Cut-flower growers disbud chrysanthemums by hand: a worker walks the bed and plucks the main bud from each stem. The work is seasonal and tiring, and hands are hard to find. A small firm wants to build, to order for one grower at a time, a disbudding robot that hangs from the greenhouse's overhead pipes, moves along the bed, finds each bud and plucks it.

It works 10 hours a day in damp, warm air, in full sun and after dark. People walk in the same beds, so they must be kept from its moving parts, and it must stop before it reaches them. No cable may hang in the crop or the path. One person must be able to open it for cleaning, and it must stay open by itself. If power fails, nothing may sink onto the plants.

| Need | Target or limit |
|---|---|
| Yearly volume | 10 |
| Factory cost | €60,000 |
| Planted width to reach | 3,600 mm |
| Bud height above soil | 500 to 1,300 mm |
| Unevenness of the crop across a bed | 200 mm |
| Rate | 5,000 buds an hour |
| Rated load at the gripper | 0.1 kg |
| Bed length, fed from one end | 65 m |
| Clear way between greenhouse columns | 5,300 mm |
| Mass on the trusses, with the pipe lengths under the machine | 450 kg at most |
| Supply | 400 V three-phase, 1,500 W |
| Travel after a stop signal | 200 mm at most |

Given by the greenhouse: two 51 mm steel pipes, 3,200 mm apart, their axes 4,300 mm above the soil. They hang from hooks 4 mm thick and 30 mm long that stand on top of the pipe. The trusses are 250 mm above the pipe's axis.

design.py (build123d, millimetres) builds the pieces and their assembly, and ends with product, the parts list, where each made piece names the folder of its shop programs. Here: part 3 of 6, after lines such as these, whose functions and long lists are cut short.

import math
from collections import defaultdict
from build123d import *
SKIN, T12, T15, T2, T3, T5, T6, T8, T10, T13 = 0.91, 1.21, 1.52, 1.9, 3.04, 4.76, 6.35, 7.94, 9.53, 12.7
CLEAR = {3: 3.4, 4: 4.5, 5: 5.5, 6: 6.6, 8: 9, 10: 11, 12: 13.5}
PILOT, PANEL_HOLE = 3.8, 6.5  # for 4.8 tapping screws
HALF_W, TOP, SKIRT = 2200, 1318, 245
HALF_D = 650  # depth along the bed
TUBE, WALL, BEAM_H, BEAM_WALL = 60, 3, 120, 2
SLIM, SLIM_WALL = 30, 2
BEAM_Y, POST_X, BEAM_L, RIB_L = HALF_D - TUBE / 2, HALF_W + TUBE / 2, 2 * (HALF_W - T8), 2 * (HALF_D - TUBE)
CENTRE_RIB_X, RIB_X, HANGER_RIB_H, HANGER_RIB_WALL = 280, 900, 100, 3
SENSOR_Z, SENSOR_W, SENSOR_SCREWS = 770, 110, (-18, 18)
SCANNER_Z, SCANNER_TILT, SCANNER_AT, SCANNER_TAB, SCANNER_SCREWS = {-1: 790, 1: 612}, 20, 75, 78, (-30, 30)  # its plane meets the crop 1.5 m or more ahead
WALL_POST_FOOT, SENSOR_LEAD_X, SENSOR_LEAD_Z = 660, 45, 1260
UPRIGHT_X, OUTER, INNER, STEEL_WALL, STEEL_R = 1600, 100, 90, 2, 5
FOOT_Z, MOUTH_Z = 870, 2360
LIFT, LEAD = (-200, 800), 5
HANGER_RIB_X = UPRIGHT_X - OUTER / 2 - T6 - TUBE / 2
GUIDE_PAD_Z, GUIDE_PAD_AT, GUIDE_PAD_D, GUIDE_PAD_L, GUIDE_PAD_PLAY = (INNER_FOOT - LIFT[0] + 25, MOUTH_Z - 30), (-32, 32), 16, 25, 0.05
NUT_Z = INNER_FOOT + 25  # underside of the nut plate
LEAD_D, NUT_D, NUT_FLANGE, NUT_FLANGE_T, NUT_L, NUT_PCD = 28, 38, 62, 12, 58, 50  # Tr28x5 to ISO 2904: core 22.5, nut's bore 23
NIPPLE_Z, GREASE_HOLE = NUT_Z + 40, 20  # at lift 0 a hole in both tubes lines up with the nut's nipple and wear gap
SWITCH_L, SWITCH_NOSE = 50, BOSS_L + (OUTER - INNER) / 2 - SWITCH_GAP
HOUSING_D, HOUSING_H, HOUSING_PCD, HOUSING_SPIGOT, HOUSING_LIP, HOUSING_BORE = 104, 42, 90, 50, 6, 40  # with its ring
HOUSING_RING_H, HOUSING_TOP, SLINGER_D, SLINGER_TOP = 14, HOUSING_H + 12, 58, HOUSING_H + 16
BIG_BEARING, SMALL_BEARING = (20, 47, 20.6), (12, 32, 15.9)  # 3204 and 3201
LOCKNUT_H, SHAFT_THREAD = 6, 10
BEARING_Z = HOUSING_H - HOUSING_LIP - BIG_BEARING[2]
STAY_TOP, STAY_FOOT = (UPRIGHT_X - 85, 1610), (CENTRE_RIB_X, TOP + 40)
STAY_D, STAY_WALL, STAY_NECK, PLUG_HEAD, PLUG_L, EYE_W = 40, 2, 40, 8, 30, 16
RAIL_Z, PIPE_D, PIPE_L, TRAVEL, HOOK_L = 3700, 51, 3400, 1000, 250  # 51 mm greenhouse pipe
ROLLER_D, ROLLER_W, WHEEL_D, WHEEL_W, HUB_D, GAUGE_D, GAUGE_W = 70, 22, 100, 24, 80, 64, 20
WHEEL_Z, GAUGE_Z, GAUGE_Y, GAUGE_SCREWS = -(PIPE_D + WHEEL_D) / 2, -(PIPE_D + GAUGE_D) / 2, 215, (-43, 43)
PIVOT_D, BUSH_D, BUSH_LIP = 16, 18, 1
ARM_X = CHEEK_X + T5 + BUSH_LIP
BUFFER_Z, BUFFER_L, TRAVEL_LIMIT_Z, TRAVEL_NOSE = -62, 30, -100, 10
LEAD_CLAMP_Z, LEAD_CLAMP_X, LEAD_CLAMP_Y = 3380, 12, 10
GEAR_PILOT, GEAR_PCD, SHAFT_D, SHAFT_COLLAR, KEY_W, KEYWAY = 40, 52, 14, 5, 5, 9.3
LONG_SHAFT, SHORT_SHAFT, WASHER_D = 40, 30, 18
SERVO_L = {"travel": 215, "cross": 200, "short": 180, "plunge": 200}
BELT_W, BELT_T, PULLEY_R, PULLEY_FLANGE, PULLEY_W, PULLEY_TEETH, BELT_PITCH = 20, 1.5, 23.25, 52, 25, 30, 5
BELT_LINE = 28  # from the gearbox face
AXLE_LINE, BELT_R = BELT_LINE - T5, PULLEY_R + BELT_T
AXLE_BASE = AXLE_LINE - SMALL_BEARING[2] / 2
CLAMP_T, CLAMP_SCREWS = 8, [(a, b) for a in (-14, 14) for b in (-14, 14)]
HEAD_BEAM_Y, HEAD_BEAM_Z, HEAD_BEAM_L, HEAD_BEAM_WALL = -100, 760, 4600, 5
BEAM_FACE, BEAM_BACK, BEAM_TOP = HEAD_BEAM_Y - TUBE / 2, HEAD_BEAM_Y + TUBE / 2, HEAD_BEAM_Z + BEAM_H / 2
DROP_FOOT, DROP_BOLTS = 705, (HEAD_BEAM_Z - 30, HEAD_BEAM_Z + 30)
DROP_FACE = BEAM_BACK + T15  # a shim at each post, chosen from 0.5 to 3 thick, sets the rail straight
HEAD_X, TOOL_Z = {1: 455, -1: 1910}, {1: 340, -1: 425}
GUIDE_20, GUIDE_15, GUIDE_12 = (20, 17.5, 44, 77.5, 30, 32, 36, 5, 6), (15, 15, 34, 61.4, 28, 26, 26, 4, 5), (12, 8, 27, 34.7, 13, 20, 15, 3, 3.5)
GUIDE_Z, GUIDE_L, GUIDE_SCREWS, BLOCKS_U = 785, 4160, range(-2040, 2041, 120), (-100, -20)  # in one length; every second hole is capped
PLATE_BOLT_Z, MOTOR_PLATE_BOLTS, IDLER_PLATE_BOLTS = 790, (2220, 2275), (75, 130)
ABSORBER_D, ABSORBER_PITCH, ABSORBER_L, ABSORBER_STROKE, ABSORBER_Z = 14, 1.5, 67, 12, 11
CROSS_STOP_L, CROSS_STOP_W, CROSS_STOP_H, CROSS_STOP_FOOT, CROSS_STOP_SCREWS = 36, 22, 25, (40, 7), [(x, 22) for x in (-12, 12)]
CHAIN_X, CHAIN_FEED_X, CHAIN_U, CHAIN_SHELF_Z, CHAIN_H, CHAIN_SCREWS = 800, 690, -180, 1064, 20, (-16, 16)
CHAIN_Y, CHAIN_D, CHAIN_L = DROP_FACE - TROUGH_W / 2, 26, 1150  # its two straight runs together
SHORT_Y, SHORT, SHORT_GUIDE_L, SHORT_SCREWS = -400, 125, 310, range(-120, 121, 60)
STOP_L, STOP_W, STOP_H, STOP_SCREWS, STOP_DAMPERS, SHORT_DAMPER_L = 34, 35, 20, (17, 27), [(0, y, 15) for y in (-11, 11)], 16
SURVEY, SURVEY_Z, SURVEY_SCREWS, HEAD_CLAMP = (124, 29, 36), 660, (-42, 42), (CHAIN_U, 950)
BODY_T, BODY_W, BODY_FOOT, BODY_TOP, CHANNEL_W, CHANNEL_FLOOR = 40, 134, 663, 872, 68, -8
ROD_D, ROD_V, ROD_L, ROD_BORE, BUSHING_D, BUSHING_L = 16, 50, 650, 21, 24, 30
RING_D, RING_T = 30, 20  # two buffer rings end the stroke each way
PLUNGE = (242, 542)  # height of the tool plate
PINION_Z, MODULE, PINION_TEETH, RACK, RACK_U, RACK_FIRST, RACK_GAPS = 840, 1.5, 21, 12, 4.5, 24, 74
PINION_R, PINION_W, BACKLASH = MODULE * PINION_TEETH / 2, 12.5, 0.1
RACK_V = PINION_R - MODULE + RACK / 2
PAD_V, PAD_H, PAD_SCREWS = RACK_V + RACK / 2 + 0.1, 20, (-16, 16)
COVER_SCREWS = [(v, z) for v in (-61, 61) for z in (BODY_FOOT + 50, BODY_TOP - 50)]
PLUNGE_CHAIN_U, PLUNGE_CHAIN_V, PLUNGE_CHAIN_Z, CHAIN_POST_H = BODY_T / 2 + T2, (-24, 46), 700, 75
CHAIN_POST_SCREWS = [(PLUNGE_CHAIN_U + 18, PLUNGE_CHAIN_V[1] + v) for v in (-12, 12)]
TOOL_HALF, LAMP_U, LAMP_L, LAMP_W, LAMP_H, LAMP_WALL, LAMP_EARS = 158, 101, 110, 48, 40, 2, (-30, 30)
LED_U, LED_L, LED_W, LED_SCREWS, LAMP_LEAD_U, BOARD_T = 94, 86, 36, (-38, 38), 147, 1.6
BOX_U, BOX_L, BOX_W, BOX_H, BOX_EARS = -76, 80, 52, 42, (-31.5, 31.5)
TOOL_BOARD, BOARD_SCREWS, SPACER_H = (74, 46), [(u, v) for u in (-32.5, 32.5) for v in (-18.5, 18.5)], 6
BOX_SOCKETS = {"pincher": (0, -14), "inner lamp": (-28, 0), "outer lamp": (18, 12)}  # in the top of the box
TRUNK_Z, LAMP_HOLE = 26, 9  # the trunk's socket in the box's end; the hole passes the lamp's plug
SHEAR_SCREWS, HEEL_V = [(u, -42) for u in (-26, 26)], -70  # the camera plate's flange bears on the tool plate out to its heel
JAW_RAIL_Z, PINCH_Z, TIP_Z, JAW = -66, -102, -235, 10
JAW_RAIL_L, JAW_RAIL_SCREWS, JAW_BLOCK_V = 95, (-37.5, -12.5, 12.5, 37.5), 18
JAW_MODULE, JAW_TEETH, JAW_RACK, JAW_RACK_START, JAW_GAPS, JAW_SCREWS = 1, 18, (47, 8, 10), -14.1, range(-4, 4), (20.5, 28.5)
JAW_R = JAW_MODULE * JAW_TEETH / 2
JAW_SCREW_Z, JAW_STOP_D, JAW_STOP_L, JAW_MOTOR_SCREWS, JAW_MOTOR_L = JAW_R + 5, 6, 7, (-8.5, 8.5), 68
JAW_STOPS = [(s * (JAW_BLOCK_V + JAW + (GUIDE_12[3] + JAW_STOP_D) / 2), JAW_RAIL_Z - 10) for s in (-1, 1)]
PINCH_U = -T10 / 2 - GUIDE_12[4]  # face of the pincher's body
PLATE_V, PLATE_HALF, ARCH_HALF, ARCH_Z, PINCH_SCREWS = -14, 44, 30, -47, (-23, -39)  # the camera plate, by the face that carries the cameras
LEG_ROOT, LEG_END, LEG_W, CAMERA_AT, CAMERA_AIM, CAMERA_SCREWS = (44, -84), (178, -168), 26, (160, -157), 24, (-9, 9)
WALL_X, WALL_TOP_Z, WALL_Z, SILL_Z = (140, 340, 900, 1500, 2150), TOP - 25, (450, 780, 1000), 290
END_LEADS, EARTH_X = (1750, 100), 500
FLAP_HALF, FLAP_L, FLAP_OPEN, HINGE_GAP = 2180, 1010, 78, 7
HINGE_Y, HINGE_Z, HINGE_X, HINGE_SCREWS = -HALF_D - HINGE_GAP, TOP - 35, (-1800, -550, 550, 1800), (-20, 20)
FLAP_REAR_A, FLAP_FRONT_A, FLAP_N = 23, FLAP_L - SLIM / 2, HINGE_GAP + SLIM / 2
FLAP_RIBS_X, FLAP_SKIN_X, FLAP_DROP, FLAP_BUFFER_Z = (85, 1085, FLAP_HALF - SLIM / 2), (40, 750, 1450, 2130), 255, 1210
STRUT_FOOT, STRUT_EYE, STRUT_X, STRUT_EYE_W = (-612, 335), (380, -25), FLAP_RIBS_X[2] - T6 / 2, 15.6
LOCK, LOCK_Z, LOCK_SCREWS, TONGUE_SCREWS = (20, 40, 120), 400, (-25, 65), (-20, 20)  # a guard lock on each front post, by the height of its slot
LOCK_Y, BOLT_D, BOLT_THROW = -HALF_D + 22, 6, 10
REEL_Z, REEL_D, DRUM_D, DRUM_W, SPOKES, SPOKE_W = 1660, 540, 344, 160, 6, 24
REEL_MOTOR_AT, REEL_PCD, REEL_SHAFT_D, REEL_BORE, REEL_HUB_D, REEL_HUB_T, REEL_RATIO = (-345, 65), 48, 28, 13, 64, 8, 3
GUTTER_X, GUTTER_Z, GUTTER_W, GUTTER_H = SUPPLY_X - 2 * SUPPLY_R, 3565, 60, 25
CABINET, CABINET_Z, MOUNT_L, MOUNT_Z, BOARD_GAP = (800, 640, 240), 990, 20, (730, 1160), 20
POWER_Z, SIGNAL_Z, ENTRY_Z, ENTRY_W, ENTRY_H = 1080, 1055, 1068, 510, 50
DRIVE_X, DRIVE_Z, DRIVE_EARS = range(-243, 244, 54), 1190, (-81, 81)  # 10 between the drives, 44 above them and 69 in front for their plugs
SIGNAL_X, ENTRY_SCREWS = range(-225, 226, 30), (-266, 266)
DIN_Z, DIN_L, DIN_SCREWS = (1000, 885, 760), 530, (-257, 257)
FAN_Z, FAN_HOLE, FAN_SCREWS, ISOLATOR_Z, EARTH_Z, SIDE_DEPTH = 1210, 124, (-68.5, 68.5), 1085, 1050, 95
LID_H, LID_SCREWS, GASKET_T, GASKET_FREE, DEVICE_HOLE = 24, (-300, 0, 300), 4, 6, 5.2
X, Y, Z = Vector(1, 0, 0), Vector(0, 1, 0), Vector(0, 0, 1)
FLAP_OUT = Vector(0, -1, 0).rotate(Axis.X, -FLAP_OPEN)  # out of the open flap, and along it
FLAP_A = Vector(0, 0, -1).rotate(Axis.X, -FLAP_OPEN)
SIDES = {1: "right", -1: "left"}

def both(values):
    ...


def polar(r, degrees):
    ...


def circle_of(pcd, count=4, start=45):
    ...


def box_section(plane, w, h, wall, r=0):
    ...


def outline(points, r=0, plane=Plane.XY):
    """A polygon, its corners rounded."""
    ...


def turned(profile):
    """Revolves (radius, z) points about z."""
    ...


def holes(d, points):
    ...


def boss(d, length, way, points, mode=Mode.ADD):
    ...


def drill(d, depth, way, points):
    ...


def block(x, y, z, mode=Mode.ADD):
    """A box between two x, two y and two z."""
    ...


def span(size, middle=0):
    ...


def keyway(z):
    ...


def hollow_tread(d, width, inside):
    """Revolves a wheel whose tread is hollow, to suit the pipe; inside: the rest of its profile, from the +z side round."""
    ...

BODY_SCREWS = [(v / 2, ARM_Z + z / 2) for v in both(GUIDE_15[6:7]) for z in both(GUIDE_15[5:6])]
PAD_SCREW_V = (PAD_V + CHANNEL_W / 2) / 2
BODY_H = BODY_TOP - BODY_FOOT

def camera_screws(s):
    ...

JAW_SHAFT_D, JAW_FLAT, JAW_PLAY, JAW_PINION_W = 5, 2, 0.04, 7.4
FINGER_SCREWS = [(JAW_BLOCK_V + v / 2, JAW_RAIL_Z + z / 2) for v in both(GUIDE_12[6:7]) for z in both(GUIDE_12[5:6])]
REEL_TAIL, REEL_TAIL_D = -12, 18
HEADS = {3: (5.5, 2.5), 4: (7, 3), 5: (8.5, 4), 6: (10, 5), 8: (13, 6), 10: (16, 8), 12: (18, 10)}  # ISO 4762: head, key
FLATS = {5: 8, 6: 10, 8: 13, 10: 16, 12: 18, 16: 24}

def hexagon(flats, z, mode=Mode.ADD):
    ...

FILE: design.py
def guide_screw():
    """Its sliding end lies on z = 0."""
    r = GUIDE_PAD_D / 2
    with BuildPart() as screw:
        turned([(0, 0), (r - 1, 0), (r, 1), (r, GUIDE_PAD_L), (0, GUIDE_PAD_L)])
        block(span(2.5), span(GUIDE_PAD_D), (GUIDE_PAD_L - 3.5, GUIDE_PAD_L), Mode.SUBTRACT)
    return screw.part


def nut(d, height, collar=0):
    with BuildPart() as part:
        hexagon(FLATS[d], (0, height))
        if collar:
            boss(0.9 * FLATS[d], collar, Z, [(0, 0, height)])
        drill(d, height + collar, Z, [(0, 0, 0)])
    return part.part


def sleeve(inner, outer, z):
    with BuildPart() as part:
        turned([(inner / 2, z[0]), (outer / 2, z[0]), (outer / 2, z[1]), (inner / 2, z[1])])
    return part.part


def bearing_ring(size, outer):
    bore, outside, width = size
    split = bore + 0.34 * (outside - bore)
    return sleeve(split + 0.4, outside, (0, width)) if outer else sleeve(bore, split, (0, width))


def locknut():
    with BuildPart() as part:
        turned([(10, 0), (16, 0), (16, LOCKNUT_H - 2), (13, LOCKNUT_H), (10, LOCKNUT_H)])
        with PolarLocations(16, 4):
            Box(4, 4, 2 * LOCKNUT_H, mode=Mode.SUBTRACT)
    return part.part


def gearbox_face():
    boss(GEAR_PILOT, 3, Z, [(0, 0, 0)])
    drill(17.2, 23, -Z, [(0, 0, 3)])
    drill(5, 12, -Z, [(x, y, 0) for x, y in circle_of(GEAR_PCD)])


def motor_body(plane, length):
    """A 60 mm servo along the plane's z, its plug toward the plane's x."""
    extrude(outline([(30, -24), (30, 24), (24, 30), (-24, 30), (-30, 24), (-30, -24), (-24, -30), (24, -30)], plane=plane), length, dir=plane.z_dir)
    boss(22, 22, plane.x_dir, [plane.from_local_coords((30, 0, length - 20))])


def geared_servo(kind):
    with BuildPart() as servo:
        boss(60, 45, -Z, [(0, 0, 0)])
        motor_body(Plane((0, 0, -45), X, -Z), SERVO_L[kind] - 45)
        gearbox_face()
    return servo.part


def output_shaft(length):
    with BuildPart() as shaft:
        turned([(0, -19.9), (8.5, -19.9), (8.5, SHAFT_COLLAR), (SHAFT_D / 2, SHAFT_COLLAR), (SHAFT_D / 2, length - 0.5), (SHAFT_D / 2 - 0.5, length), (0, length)])
        block((0, 9), span(KEY_W), (SHAFT_COLLAR + 3, length - 2))
        drill(5, 13, -Z, [(0, 0, length)])
    return shaft.part


LIFT_GEAR_H, LIFT_FLANGE, LIFT_PLUG = 78, 12, (0, 195, 6)


def lift_servo():
    with BuildPart() as servo:
        block(span(84), span(84), (-LIFT_FLANGE, 0))
        boss(BIG_BEARING[1] - 0.2, 3, Z, [(0, 0, 0)])
        boss(70, LIFT_GEAR_H, -Z, [(0, 0, 0)])
        boss(50, 60, Y, [(0, 0, -46)])
        motor_body(Plane((0, 60, -46), Z, Y), 155)
        drill(25.2, LIFT_GEAR_H + 3, -Z, [(0, 0, 3)])
        drill(CLEAR[6], LIFT_FLANGE, -Z, [(x, y, 0) for x, y in circle_of(HOUSING_PCD)])
    return servo.part


def hollow_shaft():
    with BuildPart() as shaft:
        add(sleeve(SHAFT_D, 25, (-LIFT_GEAR_H - 1, BEARING_Z - SHAFT_THREAD)))
        keyway((-LIFT_GEAR_H - 1, BEARING_Z))
    return shaft.part


HOUSING_Z = FOOT_Z - T6 - HOUSING_H
SCREW_STOP = NUT_Z + T6 + NUT_L - LIFT[0] - HOUSING_Z


def lead_screw():
    """Its journal and locknut thread lie within the core, so the nut passes over either end."""
    journal = BIG_BEARING[0] / 2
    with BuildPart() as screw:
        turned([(0, -LIFT_GEAR_H), (SHAFT_D / 2, -LIFT_GEAR_H), (SHAFT_D / 2, BEARING_Z - SHAFT_THREAD), (journal, BEARING_Z - SHAFT_THREAD), (journal, SLINGER_TOP),
                (LEAD_D / 2, SLINGER_TOP), (LEAD_D / 2, SCREW_STOP), (0, SCREW_STOP)])
        block((0, 9), span(KEY_W), (-60, -10))
        drill(5, 13, Z, [(0, 0, -LIFT_GEAR_H)])
        drill(12, 28, -Z, [(0, 0, SCREW_STOP)])
    return screw.part


def lead_nut():
    bore, r = LEAD_D / 2 + 0.05, NUT_D / 2
    with BuildPart() as part:
        turned([(bore, -5), (r - 0.5, -5), (r, -4.5), (r, 0), (NUT_FLANGE / 2, 0), (NUT_FLANGE / 2, NUT_FLANGE_T), (r, NUT_FLANGE_T), (r, NUT_L), (bore, NUT_L)])
        drill(6, NUT_FLANGE_T, Z, [(x, y, 0) for x, y in circle_of(NUT_PCD)])
        boss(6.5, 13, -X, [(1 - r, 0, NIPPLE_Z - NUT_Z - T6)])  # grease nipple
    return part.part


def rod_end():
    with BuildPart() as eye:
        boss(32, 12, Y, [(0, -6, 0)])
        boss(18, EYE_W, Y, [(0, -EYE_W / 2, 0)])
        boss(12, 50, Z, [(0, 0, 12)])
        drill(12.1, EYE_W, Y, [(0, -EYE_W / 2, 0)])
    return eye.part


def pipe_rail():
    with BuildPart() as rail:
        boss(PIPE_D, PIPE_L, Y, [(0, -PIPE_L / 2, 0)])
        for y in both([PIPE_L / 2 - 60, PIPE_L / 6]):
            block(span(4), span(30, y), (PIPE_D / 2 - 1, HOOK_L))
        drill(PIPE_D - 4.5, PIPE_L, Y, [(0, -PIPE_L / 2, 0)])
    return rail.part


def cable_gutter():
    """Its hangers stand on the side away from the sheaves; the clamp at its end takes the cable's pull."""
    side, end = GUTTER_W / 2, PIPE_L / 2
    with BuildPart() as gutter:
        block(span(GUTTER_W), span(PIPE_L), (0, GUTTER_H))
        block(span(GUTTER_W - 1.5), span(PIPE_L), (0.75, GUTTER_H), Mode.SUBTRACT)
        for y in both([end - 60, PIPE_L / 6]):
            block((-side - 2, -side), span(20, y), (0, RAIL_Z + HOOK_L - GUTTER_Z))
        block(span(30), (end - 40, end), (0, GUTTER_H))
        drill(12, 40, -Y, [(0, end, 7)])
    return gutter.part


def rail_stop():
    with BuildPart() as stop:
        boss(72, 30, Z, [(0, 0, 0)])
        block(span(50), (TRAVEL_LIMIT_Z - 15, 0), (0, 8))
        drill(PIPE_D + 0.4, 30, Z, [(0, 0, 0)])
        block(span(10), (0, 40), (0, 30), Mode.SUBTRACT)
        drill(8, 36, Y, [(0, -36, 19)])
    return stop.part


def buffer(d, length, stud):
    with BuildPart() as part:
        turned([(0, -6), (stud / 2, -6), (stud / 2, 0), (d / 2, 0), (d / 2, length - 2), (d / 2 - 2, length), (0, length)])
    return part.part


def shock_absorber():
    """z = 0 is the nose of its body."""
    with BuildPart() as absorber:
        boss(ABSORBER_D, ABSORBER_L, -Z, [(0, 0, 0)])
        boss(5, ABSORBER_STROKE, Z, [(0, 0, 0)])
        hexagon(17, (-CROSS_STOP_L - 5, -CROSS_STOP_L))
    return absorber.part


def flanged_bush():
    with BuildPart() as bush:
        turned([(PIVOT_D / 2 + 0.03, -6), (BUSH_D / 2, -6), (BUSH_D / 2, 0), (12, 0), (12, BUSH_LIP), (PIVOT_D / 2 + 0.03, BUSH_LIP)])
    return bush.part


GAUGE_X = ARM_X + T5


def wheel_encoder():
    with BuildPart() as encoder:
        extrude(outline([(-52, -12), (0, -40), (52, -12), (52, 12), (0, 40), (-52, 12)], 8), 4, dir=Z)
        boss(58, 50, Z, [(0, 0, 0)])
        drill(10.2, 20, Z, [(0, 0, 0)])
        drill(CLEAR[4], 4, Z, [(x, 0, 0) for x in GAUGE_SCREWS])
    return encoder.part


def encoder_shaft():
    with BuildPart() as shaft:
        end = -GAUGE_X - GAUGE_W / 2
        turned([(0, end), (4.5, end), (5, end + 0.5), (5, 19.9), (0, 19.9)])
    return shaft.part


def measuring_wheel():
    with BuildPart() as wheel:
        hollow_tread(GAUGE_D, GAUGE_W, [(5, z) for z in reversed(span(GAUGE_W))])
    return wheel.part


def tyre():
    with BuildPart() as band:
        hollow_tread(WHEEL_D, WHEEL_W, [(HUB_D / 2 - 1, z) for z in reversed(span(WHEEL_W))])
    return band.part


def limit_switch(nose):
    with BuildPart() as switch:
        boss(12, SWITCH_L, Z, [(0, 0, -nose)])
        hexagon(17, (0, 4))
    return switch.part


def toothed_ring(r, teeth, middle):
    turned([(0, middle - PULLEY_W / 2), (r + 2.75, middle - PULLEY_W / 2), (r + 2.75, middle - 11), (r, middle - 11), (r, middle + 11), (r + 2.75, middle + 11), (r + 2.75, middle + PULLEY_W / 2), (0, middle + PULLEY_W / 2)])
    with Locations((0, 0, middle)), PolarLocations(r, teeth):
        Box(2.2, 2.6, 22, mode=Mode.SUBTRACT)


def pulley():
    with BuildPart() as part:
        toothed_ring(PULLEY_R, PULLEY_TEETH, BELT_LINE)
        boss(30, BELT_LINE - PULLEY_W / 2 - SHAFT_COLLAR, Z, [(0, 0, SHAFT_COLLAR)])
        drill(SHAFT_D, 50, Z, [(0, 0, 0)])
        keyway((0, 50))
    return part.part


REEL_PULLEY_R = 71  # AT5, 90 teeth


def reel_pulley():
    with BuildPart() as part:
        toothed_ring(REEL_PULLEY_R, REEL_RATIO * PULLEY_TEETH, 0)
        drill(REEL_SHAFT_D + 0.1, PULLEY_W, Z, [(0, 0, -PULLEY_W / 2)])
        drill(5, PULLEY_W, Z, [(x, y, -PULLEY_W / 2) for x, y in circle_of(REEL_PCD, SPOKES, 90)])
    return part.part


def belt(*wheels):
    """Round wheels (x, y, radius), listed anticlockwise."""
    pairs = list(zip(wheels, wheels[1:] + wheels[:1]))
    leave = [math.degrees(math.atan2(b[1] - a[1], b[0] - a[0]) - math.acos((a[2] - b[2]) / math.dist(a[:2], b[:2]))) for a, b in pairs]
    with BuildPart() as part:
        with BuildSketch():
            for grow, mode in ((BELT_T, Mode.ADD), (0, Mode.SUBTRACT)):
                on = lambda wheel, angle: Vector(*wheel[:2]) + Vector(*polar(wheel[2] + grow, angle))
                with BuildLine():
                    for k, (a, b) in enumerate(pairs):
                        wrap = (leave[k] - leave[k - 1]) % 360
                        ThreePointArc(*[on(a, leave[k] - share * wrap) for share in (1, 0.5, 0)])
                        Line(on(a, leave[k]), on(b, leave[k]))
                make_face(mode=mode)
        extrude(amount=BELT_W / 2, both=True)
    return part.part


def plain_belt(centres):
    return belt((0, 0, PULLEY_R), (centres, 0, PULLEY_R))

def belt_clamp():
    with BuildPart() as clamp:
        block(span(40), span(38), (0, CLAMP_T))
        block(span(40), span(BELT_W + 0.4), (0, BELT_T), Mode.SUBTRACT)
        drill(CLEAR[4], CLAMP_T, Z, [(a, b, 0) for a, b in CLAMP_SCREWS])
    return clamp.part


def rail_section(guide, grow=0.0):
    w, h = guide[0] / 2 + grow, guide[1] + grow
    half = [(w, 0), (w, 0.35 * h + grow), (w - 1.5, 0.45 * h + grow), (w - 1.5, 0.6 * h - grow), (w, 0.7 * h - grow), (w, h)]
    return outline(half + [(-y, z) for y, z in reversed(half)], plane=Plane.YZ)


RAIL_SEAT, RAIL_HOLE = {5: 9, 4: 9.7, 3: 3.5}, {5: 6, 4: 4.5, 3: 3.5}  # rail under the screw's head, and its hole, by thread


def profile_rail(guide, length, screws):
    d = guide[7]
    with BuildPart() as rail:
        extrude(rail_section(guide), length / 2, both=True)
        drill(RAIL_HOLE[d], guide[1], Z, [(x, 0, 0) for x in screws])
        drill(HEADS[d][0] + 1, guide[1], Z, [(x, 0, RAIL_SEAT[d]) for x in screws])
    return rail.part


def rail_block(guide):
    _, rail_h, width, length, height, across, along, d, depth = guide
    with BuildPart() as part:
        block(span(length), span(width), (min(4.5, 0.375 * rail_h), height))
        extrude(rail_section(guide, 0.05), length, both=True, mode=Mode.SUBTRACT)
        drill(d, depth, -Z, [(x / 2, y / 2, height) for x in both([along]) for y in both([across])])
    return part.part


def guide_rod():
    with BuildPart() as rod:
        r = ROD_D / 2
        turned([(0, 0), (r - 0.8, 0), (r, 0.8), (r, ROD_L - 0.8), (r - 0.8, ROD_L), (0, ROD_L)])
        drill(6, 15, Z, [(0, 0, 0)])
        drill(6, 15, -Z, [(0, 0, ROD_L)])
    return rod.part


def chain_end():
    with BuildPart() as end:
        block(span(50), span(44), (0, 2))
        block(span(16), span(44), (0, 2 * CHAIN_H))
        drill(CHAIN_D + 2, 16, X, [(-8, 0, CHAIN_H)])
        drill(PANEL_HOLE, 2, Z, [(x, 0, 0) for x in CHAIN_SCREWS])
    return end.part


def jaw_motor():
    with BuildPart() as motor:
        boss(25, JAW_MOTOR_L, -Z, [(0, 0, 0)])
        boss(7.2, 2.5, Z, [(0, 0, 0)])
        drill(JAW_SHAFT_D + 0.1, 12.5, -Z, [(0, 0, 2.5)])
        drill(3, 6, -Z, [(x, 0, 0) for x in JAW_MOTOR_SCREWS])
    return motor.part


JAW_PINION_Z = GUIDE_12[4] - (JAW_RACK[1] + JAW_PINION_W) / 2  # over the pincher's body


def jaw_shaft():
    with BuildPart() as shaft:
        r, end = JAW_SHAFT_D / 2, T8 + JAW_PINION_Z + JAW_PINION_W - 0.3
        turned([(0, -9.9), (r, -9.9), (r, end - 0.4), (r - 0.4, end), (0, end)])
        block((JAW_FLAT, r), span(JAW_SHAFT_D), (T8 + JAW_PINION_Z, end), Mode.SUBTRACT)
    return shaft.part


def camera():
    """It looks along -x, and lies on z = 0."""
    with BuildPart() as part:
        block(span(30), span(29), (0, 24))
        boss(18, 20, -X, [(-15, 0, 12)])
        drill(3, 6, Z, [(x, 0, 0) for x in CAMERA_SCREWS])
    return part.part


def survey_camera():
    """It looks along -y, and lies on z = 0."""
    length, height, depth = SURVEY
    with BuildPart() as part:
        extrude(outline([(x / 2, y / 2) for x, y in ((-length, -height), (length, -height), (length, height), (-length, height))], 5), depth, dir=Z)
        boss(16, 3, -Y, [(x, -height / 2, depth / 2) for x in (-45, 0, 45)])
        drill(4, 9, Z, [(x, 0, 0) for x in SURVEY_SCREWS])
    return part.part


def panel_socket(d):
    """It goes in from behind the wall, which lies over z = 0."""
    with BuildPart() as socket:
        hexagon(d + 3, (-3, 0))
        boss(d, 18, Z, [(0, 0, -6)])
        drill(d - 2.5, 6, -Z, [(0, 0, 12)])
    return socket.part


def antenna():
    with BuildPart() as part:
        turned([(0, -12), (6, -12), (6, 0), (24, 0), (24, 14), (18, 24), (0, 24)])
    return part.part


def board_spacer():
    with BuildPart() as spacer:
        hexagon(5.5, (0, SPACER_H))
        boss(3, 5, -Z, [(0, 0, 0)])
        drill(3, 5, -Z, [(0, 0, SPACER_H)])
    return spacer.part


def scanner():
    """It hangs from z = 0; its plane lies level with the middle of the cone."""
    with BuildPart() as part:
        extrude(outline([(-SENSOR_W / 2, -50), (SENSOR_W / 2, -50), (SENSOR_W / 2, 50), (-SENSOR_W / 2, 50)], 14), 32, dir=-Z)
        turned([(0, -32), (38, -32), (31, -62), (27, -66), (0, -66)])
        drill(5, 10, -Z, [(0, y, 0) for y in SCANNER_SCREWS])
    return part.part


BOLT_TIP, BOLT_COLLAR = 4.5, 34  # over the middle of the slot, when the bolt is drawn back


def guard_lock():
    """It lies on z = 0; the tongue goes in along x, and the bolt drops along -y."""
    thick, width, height = LOCK
    with BuildPart() as lock:
        block(span(width), span(height, sum(LOCK_SCREWS) / 2), (0, thick))
        block(span(width), span(8), span(14, thick / 2), Mode.SUBTRACT)
        drill(BOLT_D + 0.1, 58, Y, [(0, -8, thick / 2)])
        drill(BOLT_D + 4.4, BOLT_THROW + 4, Y, [(0, BOLT_COLLAR - BOLT_THROW, thick / 2)])
        drill(PANEL_HOLE, 8, Z, [(0, y, 0) for y in LOCK_SCREWS])
        drill(11, thick, Z, [(0, y, 8) for y in LOCK_SCREWS])
    return lock.part


def lock_bolt():
    r = BOLT_D / 2
    with BuildPart() as bolt:
        turned([(0, BOLT_TIP), (r - 1, BOLT_TIP), (r, BOLT_TIP + 1), (r, BOLT_COLLAR), (r + 2, BOLT_COLLAR), (r + 2, BOLT_COLLAR + 4), (r, BOLT_COLLAR + 4), (r, 49), (0, 49)])
    return bolt.part


def lock_tongue():
    """Its foot lies on z = 0, on the flap's end rib."""
    x, eye = HALF_W - LOCK[0] / 2 - FLAP_RIBS_X[2], LOCK_Y - HINGE_Y + HINGE_GAP
    with BuildPart() as tongue:
        block((-SLIM / 2, x + 6), span(56), (0, 3))
        extrude(outline([(x - 6, 0), (x + 6, 0), (x + 6, eye + 5), (x + 2, eye + 10), (x - 2, eye + 10), (x - 6, eye + 5)], plane=Plane.XZ), 2, both=True)
        drill(BOLT_D + 1.5, 4, Y, [(x, -2, eye)])
        drill(PANEL_HOLE, 3, Z, [(0, y, 0) for y in TONGUE_SCREWS])
    return tongue.part


def lead_clamp():
    with BuildPart() as clamp:
        block(span(44), span(20), (0, 2 * LEAD_CLAMP_Y))
        for x, d in ((-LEAD_CLAMP_X, 8.2), (LEAD_CLAMP_X, 6.2)):
            drill(d, 20, Y, [(x, -10, LEAD_CLAMP_Y)])
        drill(DEVICE_HOLE, 6, Z, [(0, 0, 0)])
        drill(11, 2 * LEAD_CLAMP_Y, Z, [(0, 0, 6)])
    return clamp.part


LUG_L, LUG_H = 17, 4


def earth_lug(d):
    with BuildPart() as lug:
        boss(2 * d, 1, Z, [(0, 0, 0)])
        block(span(5), (-LUG_L, 0), (0, 1))
        boss(6.4, 8.5, Y, [(0, -LUG_L, LUG_H)])
        drill(d + 0.2, 1, Z, [(0, 0, 0)])
    return lug.part


def panel_device(profile):
    """A head on a threaded 22 mm barrel."""
    with BuildPart() as device:
        turned([(0, -14), (11, -14), (11, 0), *profile, (0, profile[-1][1])])
    return device.part


def contact_block():
    with BuildPart() as part:
        block(span(34), span(40), (0, 42))
        drill(22, 16, Z, [(0, 0, 0)])
    return part.part


def grommet(d, wall, bore):
    r = d / 2
    with BuildPart() as part:
        turned([(bore / 2, -2), (r - 0.5, -2), (r + 0.6, -0.8), (r + 0.6, 0), (r, 0), (r, wall), (r + 2, wall), (r + 2, wall + 1.5), (bore / 2, wall + 1.5)])
    return part.part


def blind_plug():
    r = GREASE_HOLE / 2
    with BuildPart() as part:
        turned([(0, -1.5), (r - 0.5, -1.5), (r + 0.6, -0.6), (r + 0.6, 0), (r, 0), (r, STEEL_WALL), (r + 2, STEEL_WALL), (r + 2, STEEL_WALL + 1.5), (0, STEEL_WALL + 1.5)])
    return part.part


def hinge_leaf(moving):
    """The pin lies along x, the leaf along +y."""
    face, r = HINGE_GAP if moving else -HINGE_GAP, HINGE_GAP - 0.3
    with BuildPart() as leaf:
        block(span(64), (0, 36), (face, face - math.copysign(2.5, face)))
        drill(2 * r + 3, 64, X, [(-32, 0, 0)])
        for x0, x1 in [(-12, 12)] if moving else [(-32, -12.2), (12.2, 32)]:
            boss(2 * r, x1 - x0, X, [(x0, 0, 0)])
            block((x0, x1), (0, 10), (face - math.copysign(0.4, face), face - math.copysign(2.5, face)))
        boss(6.1 if moving else 6, 64, X, [(-32, 0, 0)], Mode.SUBTRACT if moving else Mode.ADD)
        drill(PANEL_HOLE, 2 * HINGE_GAP, Z, [(x, FLAP_REAR_A, -HINGE_GAP) for x in HINGE_SCREWS])
    return leaf.part


STRUT_TOP = Vector(0, HINGE_Y, HINGE_Z) + FLAP_A * STRUT_EYE[0] + FLAP_OUT * STRUT_EYE[1]
STRUT_OPEN = math.dist(STRUT_FOOT, (STRUT_TOP.Y, STRUT_TOP.Z))
STRUT_SHUT = math.dist(STRUT_FOOT, (HINGE_Y - STRUT_EYE[1], HINGE_Z - STRUT_EYE[0]))
STRUT_BODY = 520


def strut_eye():
    boss(22, STRUT_EYE_W, X, [(-STRUT_EYE_W / 2, 0, 0)])
    drill(10.05, STRUT_EYE_W, X, [(-STRUT_EYE_W / 2, 0, 0)])


def gas_spring_body():
    with BuildPart() as body:
        turned([(0, 8), (6, 8), (6, 24), (12, 24), (14, 26), (14, STRUT_BODY), (7.05, STRUT_BODY), (7.05, STRUT_BODY - 30), (12, STRUT_BODY - 30), (12, 60), (0, 60)])
        strut_eye()
    return body.part


def gas_spring_rod(sleeve=()):
    piston = STRUT_OPEN - STRUT_BODY + 30
    with BuildPart() as rod:
        turned([(0, 8), (7, 8), *sleeve, (7, piston), (11.95, piston), (11.95, piston + 12), (0, piston + 12)])
        strut_eye()
    return rod.part


def locking_spring_rod():
    """Its sleeve is drawn straight, as a hand holds it to shut the flap; let go, it tips onto the end of the spring's body."""
    end = STRUT_OPEN - STRUT_BODY - 4
    return gas_spring_rod([(7, 28), (16.5, 28), (16.5, end), (15, end), (15, 31), (7, 31)])


def reel_motor():
    with BuildPart() as motor:
        block((-42, 54), (-46, 52), (-72, 0))
        boss(72, 175, Y, [(32, 0, -36)])
        gearbox_face()
    return motor.part


def slip_ring():
    with BuildPart() as stator:
        boss(HOUSING_D, 4, -Z, [(0, 0, 0)])
        boss(64, 75, -Z, [(0, 0, 0)])
        drill(25.2, 60, -Z, [(0, 0, 0)])
        drill(CLEAR[6], 4, -Z, [(x, y, 0) for x, y in circle_of(HOUSING_PCD)])
    return stator.part


def slip_ring_rotor():
    with BuildPart() as rotor:
        boss(25, 59.9 + BEARING_Z - SHAFT_THREAD, Z, [(0, 0, -59.9)])
        drill(REEL_TAIL_D, 30, Z, [(0, 0, REEL_TAIL - 2)])
        drill(REEL_TAIL_D + 0.4, 30, Z, [(0, 0, -1)])
    return rotor.part


def rubber_mount():
    with BuildPart() as mount:
        turned([(0, 0), (15, 0), (15, MOUNT_L), (4, MOUNT_L), (4, MOUNT_L + 11), (3, MOUNT_L + 12), (0, MOUNT_L + 12)])
        drill(8, 10, Z, [(0, 0, 0)])
    return mount.part


def eared_case(width, depth, ears):
    with BuildPart() as case:
        block(span(width), span(2 * ears[1] - 14), (0, depth))
        block(span(width), span(2 * ears[1] + 12), (0, 2))
        drill(DEVICE_HOLE, 2, Z, [(0, y, 0) for y in ears])
    return case.part


def din_rail():
    """EN 60715 top hat, 35 x 7.5."""
    half = [(13.5, 0), (13.5, 6.5), (17.5, 6.5), (17.5, 7.5), (12.5, 7.5), (12.5, 1)]
    with BuildPart() as rail:
        extrude(outline(half + [(-y, z) for y, z in reversed(half)], plane=Plane.YZ), DIN_L / 2, both=True)
        drill(DEVICE_HOLE, 1, Z, [(x, 0, 0) for x in DIN_SCREWS])
    return rail.part


def din_device(width, height, depth):
    with BuildPart() as device:
        block(span(width), span(height), (3, depth))
        block(span(width), span(35), (6.5, 7.5), Mode.SUBTRACT)
        block(span(width), span(32), (3, 7.5), Mode.SUBTRACT)
    return device.part


def entry_plate():
    with BuildPart() as plate:
        with BuildSketch():
            RectangleRounded(ENTRY_W + 42, ENTRY_H + 8, 8)
            holes(PANEL_HOLE, [(x, 0) for x in ENTRY_SCREWS])
            holes(11, [(x, POWER_Z - ENTRY_Z) for x in DRIVE_X] + [(x, SIGNAL_Z - ENTRY_Z) for x in SIGNAL_X])
            holes(14, [(-SIGNAL_X[8], SIGNAL_Z - ENTRY_Z)])  # the supply
        extrude(amount=5)
    return plate.part


def vent(depth):
    with BuildPart() as part:
        block(span(150), span(150), (0, 4))
        block(span(FAN_HOLE - 1), span(FAN_HOLE - 1), (-depth, 12))
        for k in range(-4, 5):
            block(span(108), span(7, 12 * k), (-depth, 12), Mode.SUBTRACT)
        drill(PANEL_HOLE, 4, Z, [(0, y, 0) for y in FAN_SCREWS])
    return part.part


def lid_gasket():
    """At its free thickness; the cabinet's edge squeezes it by a third."""
    width, height, _ = CABINET
    with BuildPart() as gasket:
        extrude(box_section(Plane.XY.offset(GASKET_T - GASKET_FREE), width, height, 12), GASKET_FREE)
    return gasket.part


# ---------------------------------------------------------------- layout

PLACES, BODIES = defaultdict(list), defaultdict(list)
JOINS, JOINTS, STOPS, LOOPS, COUPLES, FOLLOWERS, SPRINGS, LIMBS, DRIVES, TOOLS = ([] for _ in range(10))
O = Vector(0, 0, 0)


def xyz(v):
    return [round(c, 5) + 0.0 for c in v]


def placed(piece, part):
    return [place * part for place in PLACES[piece]]


class Bench:
    """A frame, turned or mirrored, in which pieces are placed; it keeps the order in which they go in."""

    def __init__(self, name, body, origin=O, axes=(X, Y, Z), steps=None):
        self.name, self.body, self.origin, self.axes, self.steps = name, body, origin, axes, [] if steps is None else steps

    def way(self, v):
        return sum((axis * c for axis, c in zip(self.axes, Vector(v))), O)

    def point(self, p):
        return self.origin + self.way(p)

    def frame(self, at=O, x=X, y=Y, z=Z, body=None):
        return Bench(self.name, body or self.body, self.point(at), [self.way(a) for a in (x, y, z)], self.steps)

    def along(self, at, z, x=None, body=None):
        plane = Plane(O, x_dir=x, z_dir=z)
        return self.frame(at, plane.x_dir, plane.y_dir, plane.z_dir, body)

    def aside(self, name, body=None):
        return Bench(name, body or self.body, self.origin, self.axes)

    def copy(self, piece, at=O, x=None, y=None, z=None, body=None, **joins):
        """Any two of the piece's axes may be given; a keyword such as weld names the copies that it is joined to."""
        if y is None:
            z = self.way(z or Z)
            x = self.way(x) if x else self.way(X) if abs(z.dot(self.way(X))) < 1e-6 else None
        else:
            x, z = (self.way(x), self.way(x).cross(self.way(y))) if x else (self.way(y).cross(self.way(z)), self.way(z))
        PLACES[piece].append(Location(Plane(self.point(at), x_dir=x, z_dir=z)))
        name = f"{piece}-{len(PLACES[piece])}"
        BODIES[body or self.body].append(name)
        JOINS.extend([name, other, kind] for kind, others in joins.items() for other in others)
        return name

    def step(self, copies, way, travel=60):
        self.steps.append({"put": copies, "from": xyz(self.way(way).normalized()), "travel": travel} if self.steps else {"put": copies})
        return copies

    def put(self, piece, at, way, travel=60, **how):
        return self.step([self.copy(piece, at, **how)], way, travel)[0]

    def several(self, piece, points, way, travel=30, **how):
        return self.step([self.copy(piece, p, **{"z": way, **how}) for p in points], way, travel)

    def screws(self, d, length, points, way, through=2, **how):
        return self.several(f"Screw M{d}x{length}", points, way, length + through, **how)

    def panel_screws(self, points, way, **how):
        return self.several("Panel screw", points, way, 18, **how)

    def wind(self, piece, at, **how):
        self.steps.append({"put": [name := self.copy(piece, at, **how)], "in_place": "wound"})
        return name

    def fit(self, group, way, travel=60):
        self.steps.append({"group": group.name, "steps": group.steps})
        self.steps.append({"put": ["@" + group.name], "from": xyz(self.way(way).normalized()), "travel": travel})

    def joint(self, name, kind, on, moves, at, axis, **more):
        JOINTS.append({"name": name, "type": kind, "on": on, "moves": moves, "at": xyz(self.point(at)), "axis": xyz(self.way(axis)), **more})

    def spins(self, name, on):
        """A body of that name turns about this frame's z."""
        self.joint(name, "hinge", on, name, O, Z)


def stop(joint, at, *between):
    STOPS.append({"joint": joint, "at": at, "between": between})


def couple(follows, drive, *between, **more):
    COUPLES.append({"follows": follows, "drive": drive, "between": between, **more})


def drive(joint, by, rated, peak, speed, brake=False):
    DRIVES.append({"joint": joint, "by": by, "rated": rated, "peak": peak, "speed": speed, "brake": brake})


def retain(bench, z, body=None, way=Z):
    """A washer and screw in the end of a shaft."""
    bench.put("End washer", Z * z, way, 10, z=way, body=body)
    bench.screws(5, 12, [Z * z + way * T3], way, body=body)


def place_servo(face, piece, rotor, key=X):
    """face: the gearbox face, z along the shaft."""
    face.spins(rotor, face.body)
    return face.step([face.copy(piece), face.copy(piece + " shaft", x=key, body=rotor)], -Z, 50)


def mount_servo(face, piece, rotor, wall, key=X):
    pair = place_servo(face, piece, rotor, key)
    face.screws(5, 16 if wall < 6 else 20, [(x, y, wall) for x, y in circle_of(GEAR_PCD)], Z)
    return pair


def press_bearing(face, piece, z, shaft, rotor, way):
    """Presses a bearing onto its shaft, and gives the outer ring."""
    return face.step([face.copy(piece + " inner", Z * z, body=rotor, press=[shaft]), face.copy(piece + " outer", Z * z)], way, 25)[1]


def mount_pulley(face, rotor):
    wheel = face.put("Pulley", O, Z, 45, body=rotor)
    retain(face, LONG_SHAFT + 0.5, rotor)
    return wheel


def mount_wheel(face, piece, name, wall, way=Z):
    """A roller or idler on its axle; face: the foot of the axle."""
    unit = face.aside(name)
    wheel = unit.put(piece, Z * AXLE_LINE, Z, body=name)
    unit.step([unit.copy("Bearing 3201 inner", Z * AXLE_BASE), unit.copy("Bearing 3201 outer", Z * AXLE_BASE, body=name, press=[wheel])], Z, 25)
    unit.put("Axle", O, -Z, 25)
    retain(unit, AXLE_BASE + SMALL_BEARING[2])
    face.fit(unit, way, 80)
    face.screws(8, 16 if wall < 6 else 18, [Z * -wall], -Z, TUBE)
    face.along(Z * AXLE_LINE, Z).spins(name, face.body)
    return wheel


def mount_stop(face):
    """face: the foot of the stop, -x toward what it stops."""
    face.put("End stop", O, Z, 30)
    face.screws(5, 25, [(x, 0, STOP_H) for x in STOP_SCREWS], Z)
    return face.several("Short damper", STOP_DAMPERS, -X, 10)[0]


def mount_cross_stop(face, name, way):
    """face: the foot of the stop; way leads away from what it stops."""
    unit = face.aside(name)
    unit.put("Cross stop", O, Z, y=Y, z=Z)
    absorber = unit.put("Shock absorber", Z * ABSORBER_Z - way * (CROSS_STOP_L / 2), way, z=-way)
    face.fit(unit, Z, 30)
    face.screws(5, 12, [(x, y, CROSS_STOP_FOOT[1]) for x, y in CROSS_STOP_SCREWS], Z)
    return absorber


def mount_thrust_bearing(face, housing, rotor):
    face.step([face.copy("Bearing 3204 outer", Z * BEARING_Z, press=[housing]), face.copy("Bearing 3204 inner", Z * BEARING_Z, body=rotor)], -Z, 130)
    face.put("Locknut KM4", Z * BEARING_Z, -Z, 110, z=-Z, body=rotor)
    face.put("Housing ring", O, -Z, 110)


def mount_chain_end(face, screw="Panel screw"):
    """face: its foot, x along the chain."""
    face.put("Chain end", O, Z, 30)
    face.several(screw, [(x, 0, 2) for x in CHAIN_SCREWS], Z, 18)


def mount_device(face, piece, wall, block="Contact block"):
    face.put(piece, O, Z, 20)
    face.put(block, Z * -wall, -Z, 20, z=-Z)


BODIES["rails"] = []
machine = Bench("machine", "bridge")
HALVES = {s: machine.frame(x=X * s) for s in SIDES}


def build_frame():
    beams = [machine.put("Front beam", (0, -BEAM_Y, TOP), Z)]
    ribs, posts = {}, []
    for s, half in HALVES.items():
        ribs[s] = [half.put("Centre rib", (CENTRE_RIB_X, 0, TOP), Y, y=Y, z=Z, weld=beams), half.put("Rib", (RIB_X, 0, TOP), Y, weld=beams), half.put("Hanger rib", (HANGER_RIB_X, 0, TOP), Y, weld=beams)]
    beams.append(machine.put("Rear beam", (0, BEAM_Y, TOP), Y, weld=ribs[1] + ribs[-1]))
    machine.put("Sensor post", (0, SLIM / 2 - HALF_D, SENSOR_Z), -Z, weld=beams[:1])
    for s, half in HALVES.items():
        for y, beam in zip(both([BEAM_Y]), beams):
            half.put("Beam end plate", (HALF_W - T8 / 2, y, TOP - BEAM_H / 2), X, x=Y, y=Z, weld=[beam])
        half.put("Inner drop post", (CENTRE_RIB_X, DROP_FACE + TUBE / 2, DROP_FOOT), -Z, y=Y, z=Z, weld=ribs[s][:1])
        half.put("Outer drop post", (HANGER_RIB_X, DROP_FACE + TUBE / 2, DROP_FOOT), -Z, y=Y, z=Z, weld=ribs[s][2:])
        half.put("Stay foot", (STAY_FOOT[0], 0, STAY_FOOT[1]), Z, x=X, y=Z, weld=ribs[s][:1])
        posts.append(half.put("Wall post", (CENTRE_RIB_X, BEAM_Y, WALL_POST_FOOT), -Z, y=Y, z=Z, weld=beams[1:]))
    machine.put("Scanner bar", (0, HALF_D - SLIM / 2, SCANNER_Z[1] + SCANNER_TAB), -Z, 80, weld=posts)
    machine.several("Rivet nut", [(-EARTH_X, HALF_D, WALL_TOP_Z)], Y, crimp=beams[1:])


def build_head_beam():
    for y, z, way in ((TUBE - BEAM_WALL - HALF_D, SENSOR_LEAD_Z, Y), (SLIM / 2 - HALF_D, TOP - BEAM_H + BEAM_WALL, -Z)):
        machine.several("Beam grommet", [(-SENSOR_LEAD_X, y, z)], way, 10, snap=["Front beam-1"])
    unit, bolts = machine.aside("head beam"), [(x, z) for x in both([CENTRE_RIB_X, HANGER_RIB_X]) for z in DROP_BOLTS]
    beam = unit.put("Head beam", (0, HEAD_BEAM_Y, HEAD_BEAM_Z), -Y)
    nuts = bolts + [(x, PLATE_BOLT_Z) for x in both(MOTOR_PLATE_BOLTS + IDLER_PLATE_BOLTS)]
    unit.several("Rivet nut", [(x, BEAM_BACK, z) for x, z in nuts], Y, crimp=[beam])  # each has a flush head and is upset behind the wall
    unit.several("Rivet nut", [(x, BEAM_FACE, PLATE_BOLT_Z) for x in both(MOTOR_PLATE_BOLTS)], -Y, crimp=[beam])
    unit.several("Beam shim", [(x, BEAM_BACK, HEAD_BEAM_Z) for x in both([CENTRE_RIB_X, HANGER_RIB_X])], Y, 10)
    machine.fit(unit, -Y, 100)
    machine.screws(8, 16, [(x, DROP_FACE + WALL, z) for x, z in bolts], Y, TUBE)
    machine.put("Cross rail", (0, BEAM_FACE, GUIDE_Z), -Y, z=-Y)
    machine.screws(5, 16, [(x, BEAM_FACE - RAIL_SEAT[5], GUIDE_Z) for x in GUIDE_SCREWS], -Y, GUIDE_20[1])


def build_pincher(tool, side):
    """tool: the top of the tool plate."""
    unit = tool.aside(f"{side} pincher")
    body = unit.frame(X * PINCH_U, Y, Z, X)
    rotor, jaws, top = f"{side} jaw pinion", {1: f"{side} upper jaw", -1: f"{side} lower jaw"}, GUIDE_12[4]
    body.put("Pincher body", O, Z)
    body.put("Jaw rail", Y * JAW_RAIL_Z, Z, 10)
    body.screws(3, 8, [(v, JAW_RAIL_Z, RAIL_SEAT[3]) for v in JAW_RAIL_SCREWS], Z, 6)
    face, tooth = body.frame((0, PINCH_Z, -T8)), Vector(*polar(1, 90 - math.degrees(JAW / JAW_R)))
    motor = face.step([face.copy("Jaw motor"), face.copy("Jaw motor shaft", x=tooth, body=rotor)], -Z, 30)
    face.screws(3, 12, [(v, 0, T8) for v in JAW_MOTOR_SCREWS], Z)
    pinion = face.put("Jaw pinion", Z * (T8 + JAW_PINION_Z), Z, 15, x=tooth, body=rotor, glue=motor[1:])  # the flat drives it; retaining compound keeps it on
    racks, fingers, limits = {}, [], []
    for (s, jaw), (v, z) in zip(jaws.items(), reversed(JAW_STOPS)):
        runner = body.put("Jaw block", (s * (JAW + JAW_BLOCK_V), JAW_RAIL_Z, 0), X * s, 50, body=jaw)
        limits.append((runner, body.put("Jaw stop", (v, z, 0), Z, 10)))
        body.screws(3, 12, [(v, z, JAW_STOP_L)], Z)
        racks[s] = body.put("Jaw rack", (s * JAW, PINCH_Z + s * JAW_R, top - JAW_RACK[1]), Z, 15, x=X * s, body=jaw)
        fingers.append(body.put("Finger", (s * JAW, 0, top + T10 / 2), Z, 10, x=X * s, y=Y, body=jaw))
        body.screws(3, 12, [(s * (JAW + v), z, top + T10) for v, z in FINGER_SCREWS], Z, body=jaw)
        body.screws(3, 16, [(s * (JAW + v), PINCH_Z + s * JAW_SCREW_Z, top + T10) for v in JAW_SCREWS], Z, body=jaw)
    unit.put("Camera plate", Y * PLATE_V, -Y, 60, x=X, y=Z)
    unit.screws(4, 12, [(PINCH_U - T8 / 2, PLATE_V - T5, z) for z in PINCH_SCREWS], -Y)
    for (s, jaw), limit in zip(jaws.items(), limits):
        name = f"{side} pinch" if s > 0 else jaw
        body.joint(name, "slide", tool.body, jaw, (s * (JAW + JAW_BLOCK_V), JAW_RAIL_Z, GUIDE_12[1] / 2), X * s, range=[-JAW, 0])
        stop(name, -JAW, *fingers[::s])
        stop(name, 0, *limit)
        run, rise = polar(1, CAMERA_AIM)
        unit.put("Camera", (s * CAMERA_AT[0], PLATE_V, CAMERA_AT[1]), Y, 10, x=Vector(s * run, 0, rise), z=Y)
        unit.screws(3, 8, [(u, PLATE_V - T5, z) for u, z in camera_screws(s)], -Y)
    tool.fit(unit, -Z, 50)
    tool.several("Shear screw", [(u, v, 0) for u, v in SHEAR_SCREWS], Z, 14)
    face.spins(rotor, tool.body)
    couple(rotor, f"{side} pinch", pinion, racks[1], ratio=-math.degrees(1 / JAW_R))
    couple(jaws[-1], rotor, racks[-1], pinion, ratio=-math.radians(JAW_R))
    drive(f"{side} pinch", motor, 40, 80, 100)


def build_tool(tool, side, plate):
    tool.several("Lamp grommet", [(u, 0, -T6) for u in both([LAMP_LEAD_U])], Z, 12, snap=[plate])
    for s in (-1, 1):
        tool.put("LED board", (s * LED_U, 0, -T6), -Z, 10, x=X * s, z=-Z)
        tool.screws(3, 6, [(s * (LED_U + u), 0, -T6 - BOARD_T) for u in LED_SCREWS], -Z)
        tool.put("Lamp diffuser", (s * LAMP_U, 0, -T6), -Z, 15, z=-Z)
        tool.screws(3, 8, [(s * LAMP_U, v, -T6 - 2.5) for v in LAMP_EARS], -Z)
    tool.several("Board spacer", [(BOX_U + u, v, 0) for u, v in BOARD_SCREWS], Z, 10)
    tool.put("Tool board", (BOX_U, 0, SPACER_H), Z, 10)
    tool.screws(3, 6, [(BOX_U + u, v, SPACER_H + BOARD_T) for u, v in BOARD_SCREWS], Z)

    # The sockets' pigtails are long enough to be plugged into the board while the box lies beside it.
    box = tool.frame(X * BOX_U).aside(f"{side} tool box")
    box.put("Tool box", O, Z)
    for d, points, way in ((8, [(u, v, BOX_H) for u, v in BOX_SOCKETS.values()], Z), (12, [(BOX_L / 2, 0, TRUNK_Z)], X)):
        box.several(f"Socket M{d}", [Vector(at) - way * LAMP_WALL for at in points], -way, 16, z=way)
        box.several(f"Socket nut M{d}", points, way, 12)
    tool.fit(box, Z, 25)
    tool.screws(3, 8, [(BOX_U, v, 2.5) for v in BOX_EARS], Z)
    tool.put("Chain post", (PLUNGE_CHAIN_U - T3, PLUNGE_CHAIN_V[1], 0), X, 60, y=X, z=Z)
    tool.screws(4, 8, [(u, v, T3) for u, v in CHAIN_POST_SCREWS], Z)
    mount_chain_end(tool.along((PLUNGE_CHAIN_U, PLUNGE_CHAIN_V[1], CHAIN_POST_H), X, Z), "Device screw")
    build_pincher(tool, side)


def plunge_frame(s):
    return machine.frame((s * HEAD_X[s], SHORT_Y, 0), X * s, Y * s, body=f"{SIDES[s]} slide")


def build_plunge(s):
    side, slide = SIDES[s], plunge_frame(s)
    joint, rotor, low = f"{side} plunge", f"{side} plunge pinion", TOOL_Z[s]
    unit = slide.aside(f"{side} plunge body")
    body = unit.put("Plunge body", Z * BODY_FOOT, Z)
    for z, way in ((BODY_FOOT, -Z), (BODY_TOP, Z)):
        unit.several("Ball bushing", [(0, v, z) for v in both([ROD_V])], way, BUSHING_L + 2, press=[body])
    phase = (low + ROD_L - RACK_FIRST - PINION_Z) % (math.pi * MODULE) / PINION_R
    key = Vector(*polar(1, math.degrees(phase)))
    face = unit.along((-BODY_T / 2, 0, PINION_Z), X, Y)
    motor = mount_servo(face.frame(x=Y, y=-X), "Plunge servo", rotor, CHANNEL_FLOOR + BODY_T / 2, Vector(key.Y, -key.X))
    pinion = face.put("Plunge pinion", O, Z, 45, x=key, body=rotor)
    retain(face, SHORT_SHAFT + 0.5, rotor)
    unit.put("Rack pad", (CHANNEL_FLOOR, PAD_SCREW_V, PINION_Z), X, 30)
    unit.screws(4, 30, [(CHANNEL_FLOOR + PAD_H, PAD_SCREW_V, PINION_Z + z) for z in PAD_SCREWS], X)
    slide.fit(unit, X, 240)
    slide.screws(4, 16, [(CHANNEL_FLOOR, v, z) for v, z in BODY_SCREWS], X)

    tool = slide.frame(Z * low, body=f"{side} tool")
    rods = [tool.put("Guide rod", Y * v, -Z, BODY_TOP - low + 110) for v in both([ROD_V])]
    rack = tool.put("Plunge rack", (RACK_U, PINION_R, 0), X, 30)
    collar_z = BODY_FOOT - PLUNGE[1] - RING_T
    for v, rod in zip(both([ROD_V]), rods):
        upper = tool.put("Buffer ring", (0, v, ROD_L - RING_T), Z, 10, press=[rod])
        lower = tool.put("Buffer ring", (0, v, collar_z), -Z, collar_z + 10, press=[rod])
        tool.put("Clamp collar", (0, v, collar_z), -Z, collar_z + 10, clamp=[rod])  # a slit collar with its screw
    for piece, z, t, way in (("Top plate", ROD_L, T8, Z), ("Tool plate", 0, T6, -Z)):
        plate = tool.put(piece, Z * z + way * (t / 2), way, 20)
        tool.screws(6, 16, [Vector(0, v, z) + way * t for v in both([ROD_V])], way)
        tool.screws(5, 16, [Vector(RACK_U, RACK_V, z) + way * t], way)
    slide.put("Plunge cover", (BODY_T / 2 + T2 / 2, 0, BODY_FOOT + BODY_H / 2), X, 20, x=Y, y=Z)
    slide.screws(4, 8, [(BODY_T / 2 + T2, v, z) for v, z in COVER_SCREWS], X)
    mount_chain_end(slide.along((PLUNGE_CHAIN_U, PLUNGE_CHAIN_V[0], PLUNGE_CHAIN_Z), X, Z), "Device screw")
    build_tool(tool, side, plate)

    slide.joint(joint, "slide", slide.body, tool.body, (0, ROD_V, BODY_FOOT + BODY_H / 2), Z, range=[z - low for z in PLUNGE])
    stop(joint, PLUNGE[0] - low, upper, body)
    stop(joint, PLUNGE[1] - low, lower, body)
    couple(rotor, joint, pinion, rack, ratio=math.degrees(1 / PINION_R))
    drive(joint, motor, 220, 660, 1500, brake=True)
    TOOLS.append({"on": f"Finger-{len(PLACES['Finger'])}", "at": xyz(tool.point((0, -JAW, TIP_Z + 10))), "payload_kg": 0.1})


def belt_axis(joint, belt_copy, rotor, pulley_copy, idler, idler_copy, clamp, sign):
    couple(rotor, joint, pulley_copy, clamp, belt=belt_copy, ratio=sign * 360 / (PULLEY_TEETH * BELT_PITCH))
    couple(idler, rotor, idler_copy, pulley_copy, belt=belt_copy)


def carriage_frame(s):
    return HALVES[s].frame(X * HEAD_X[s], body=f"{SIDES[s]} carriage")
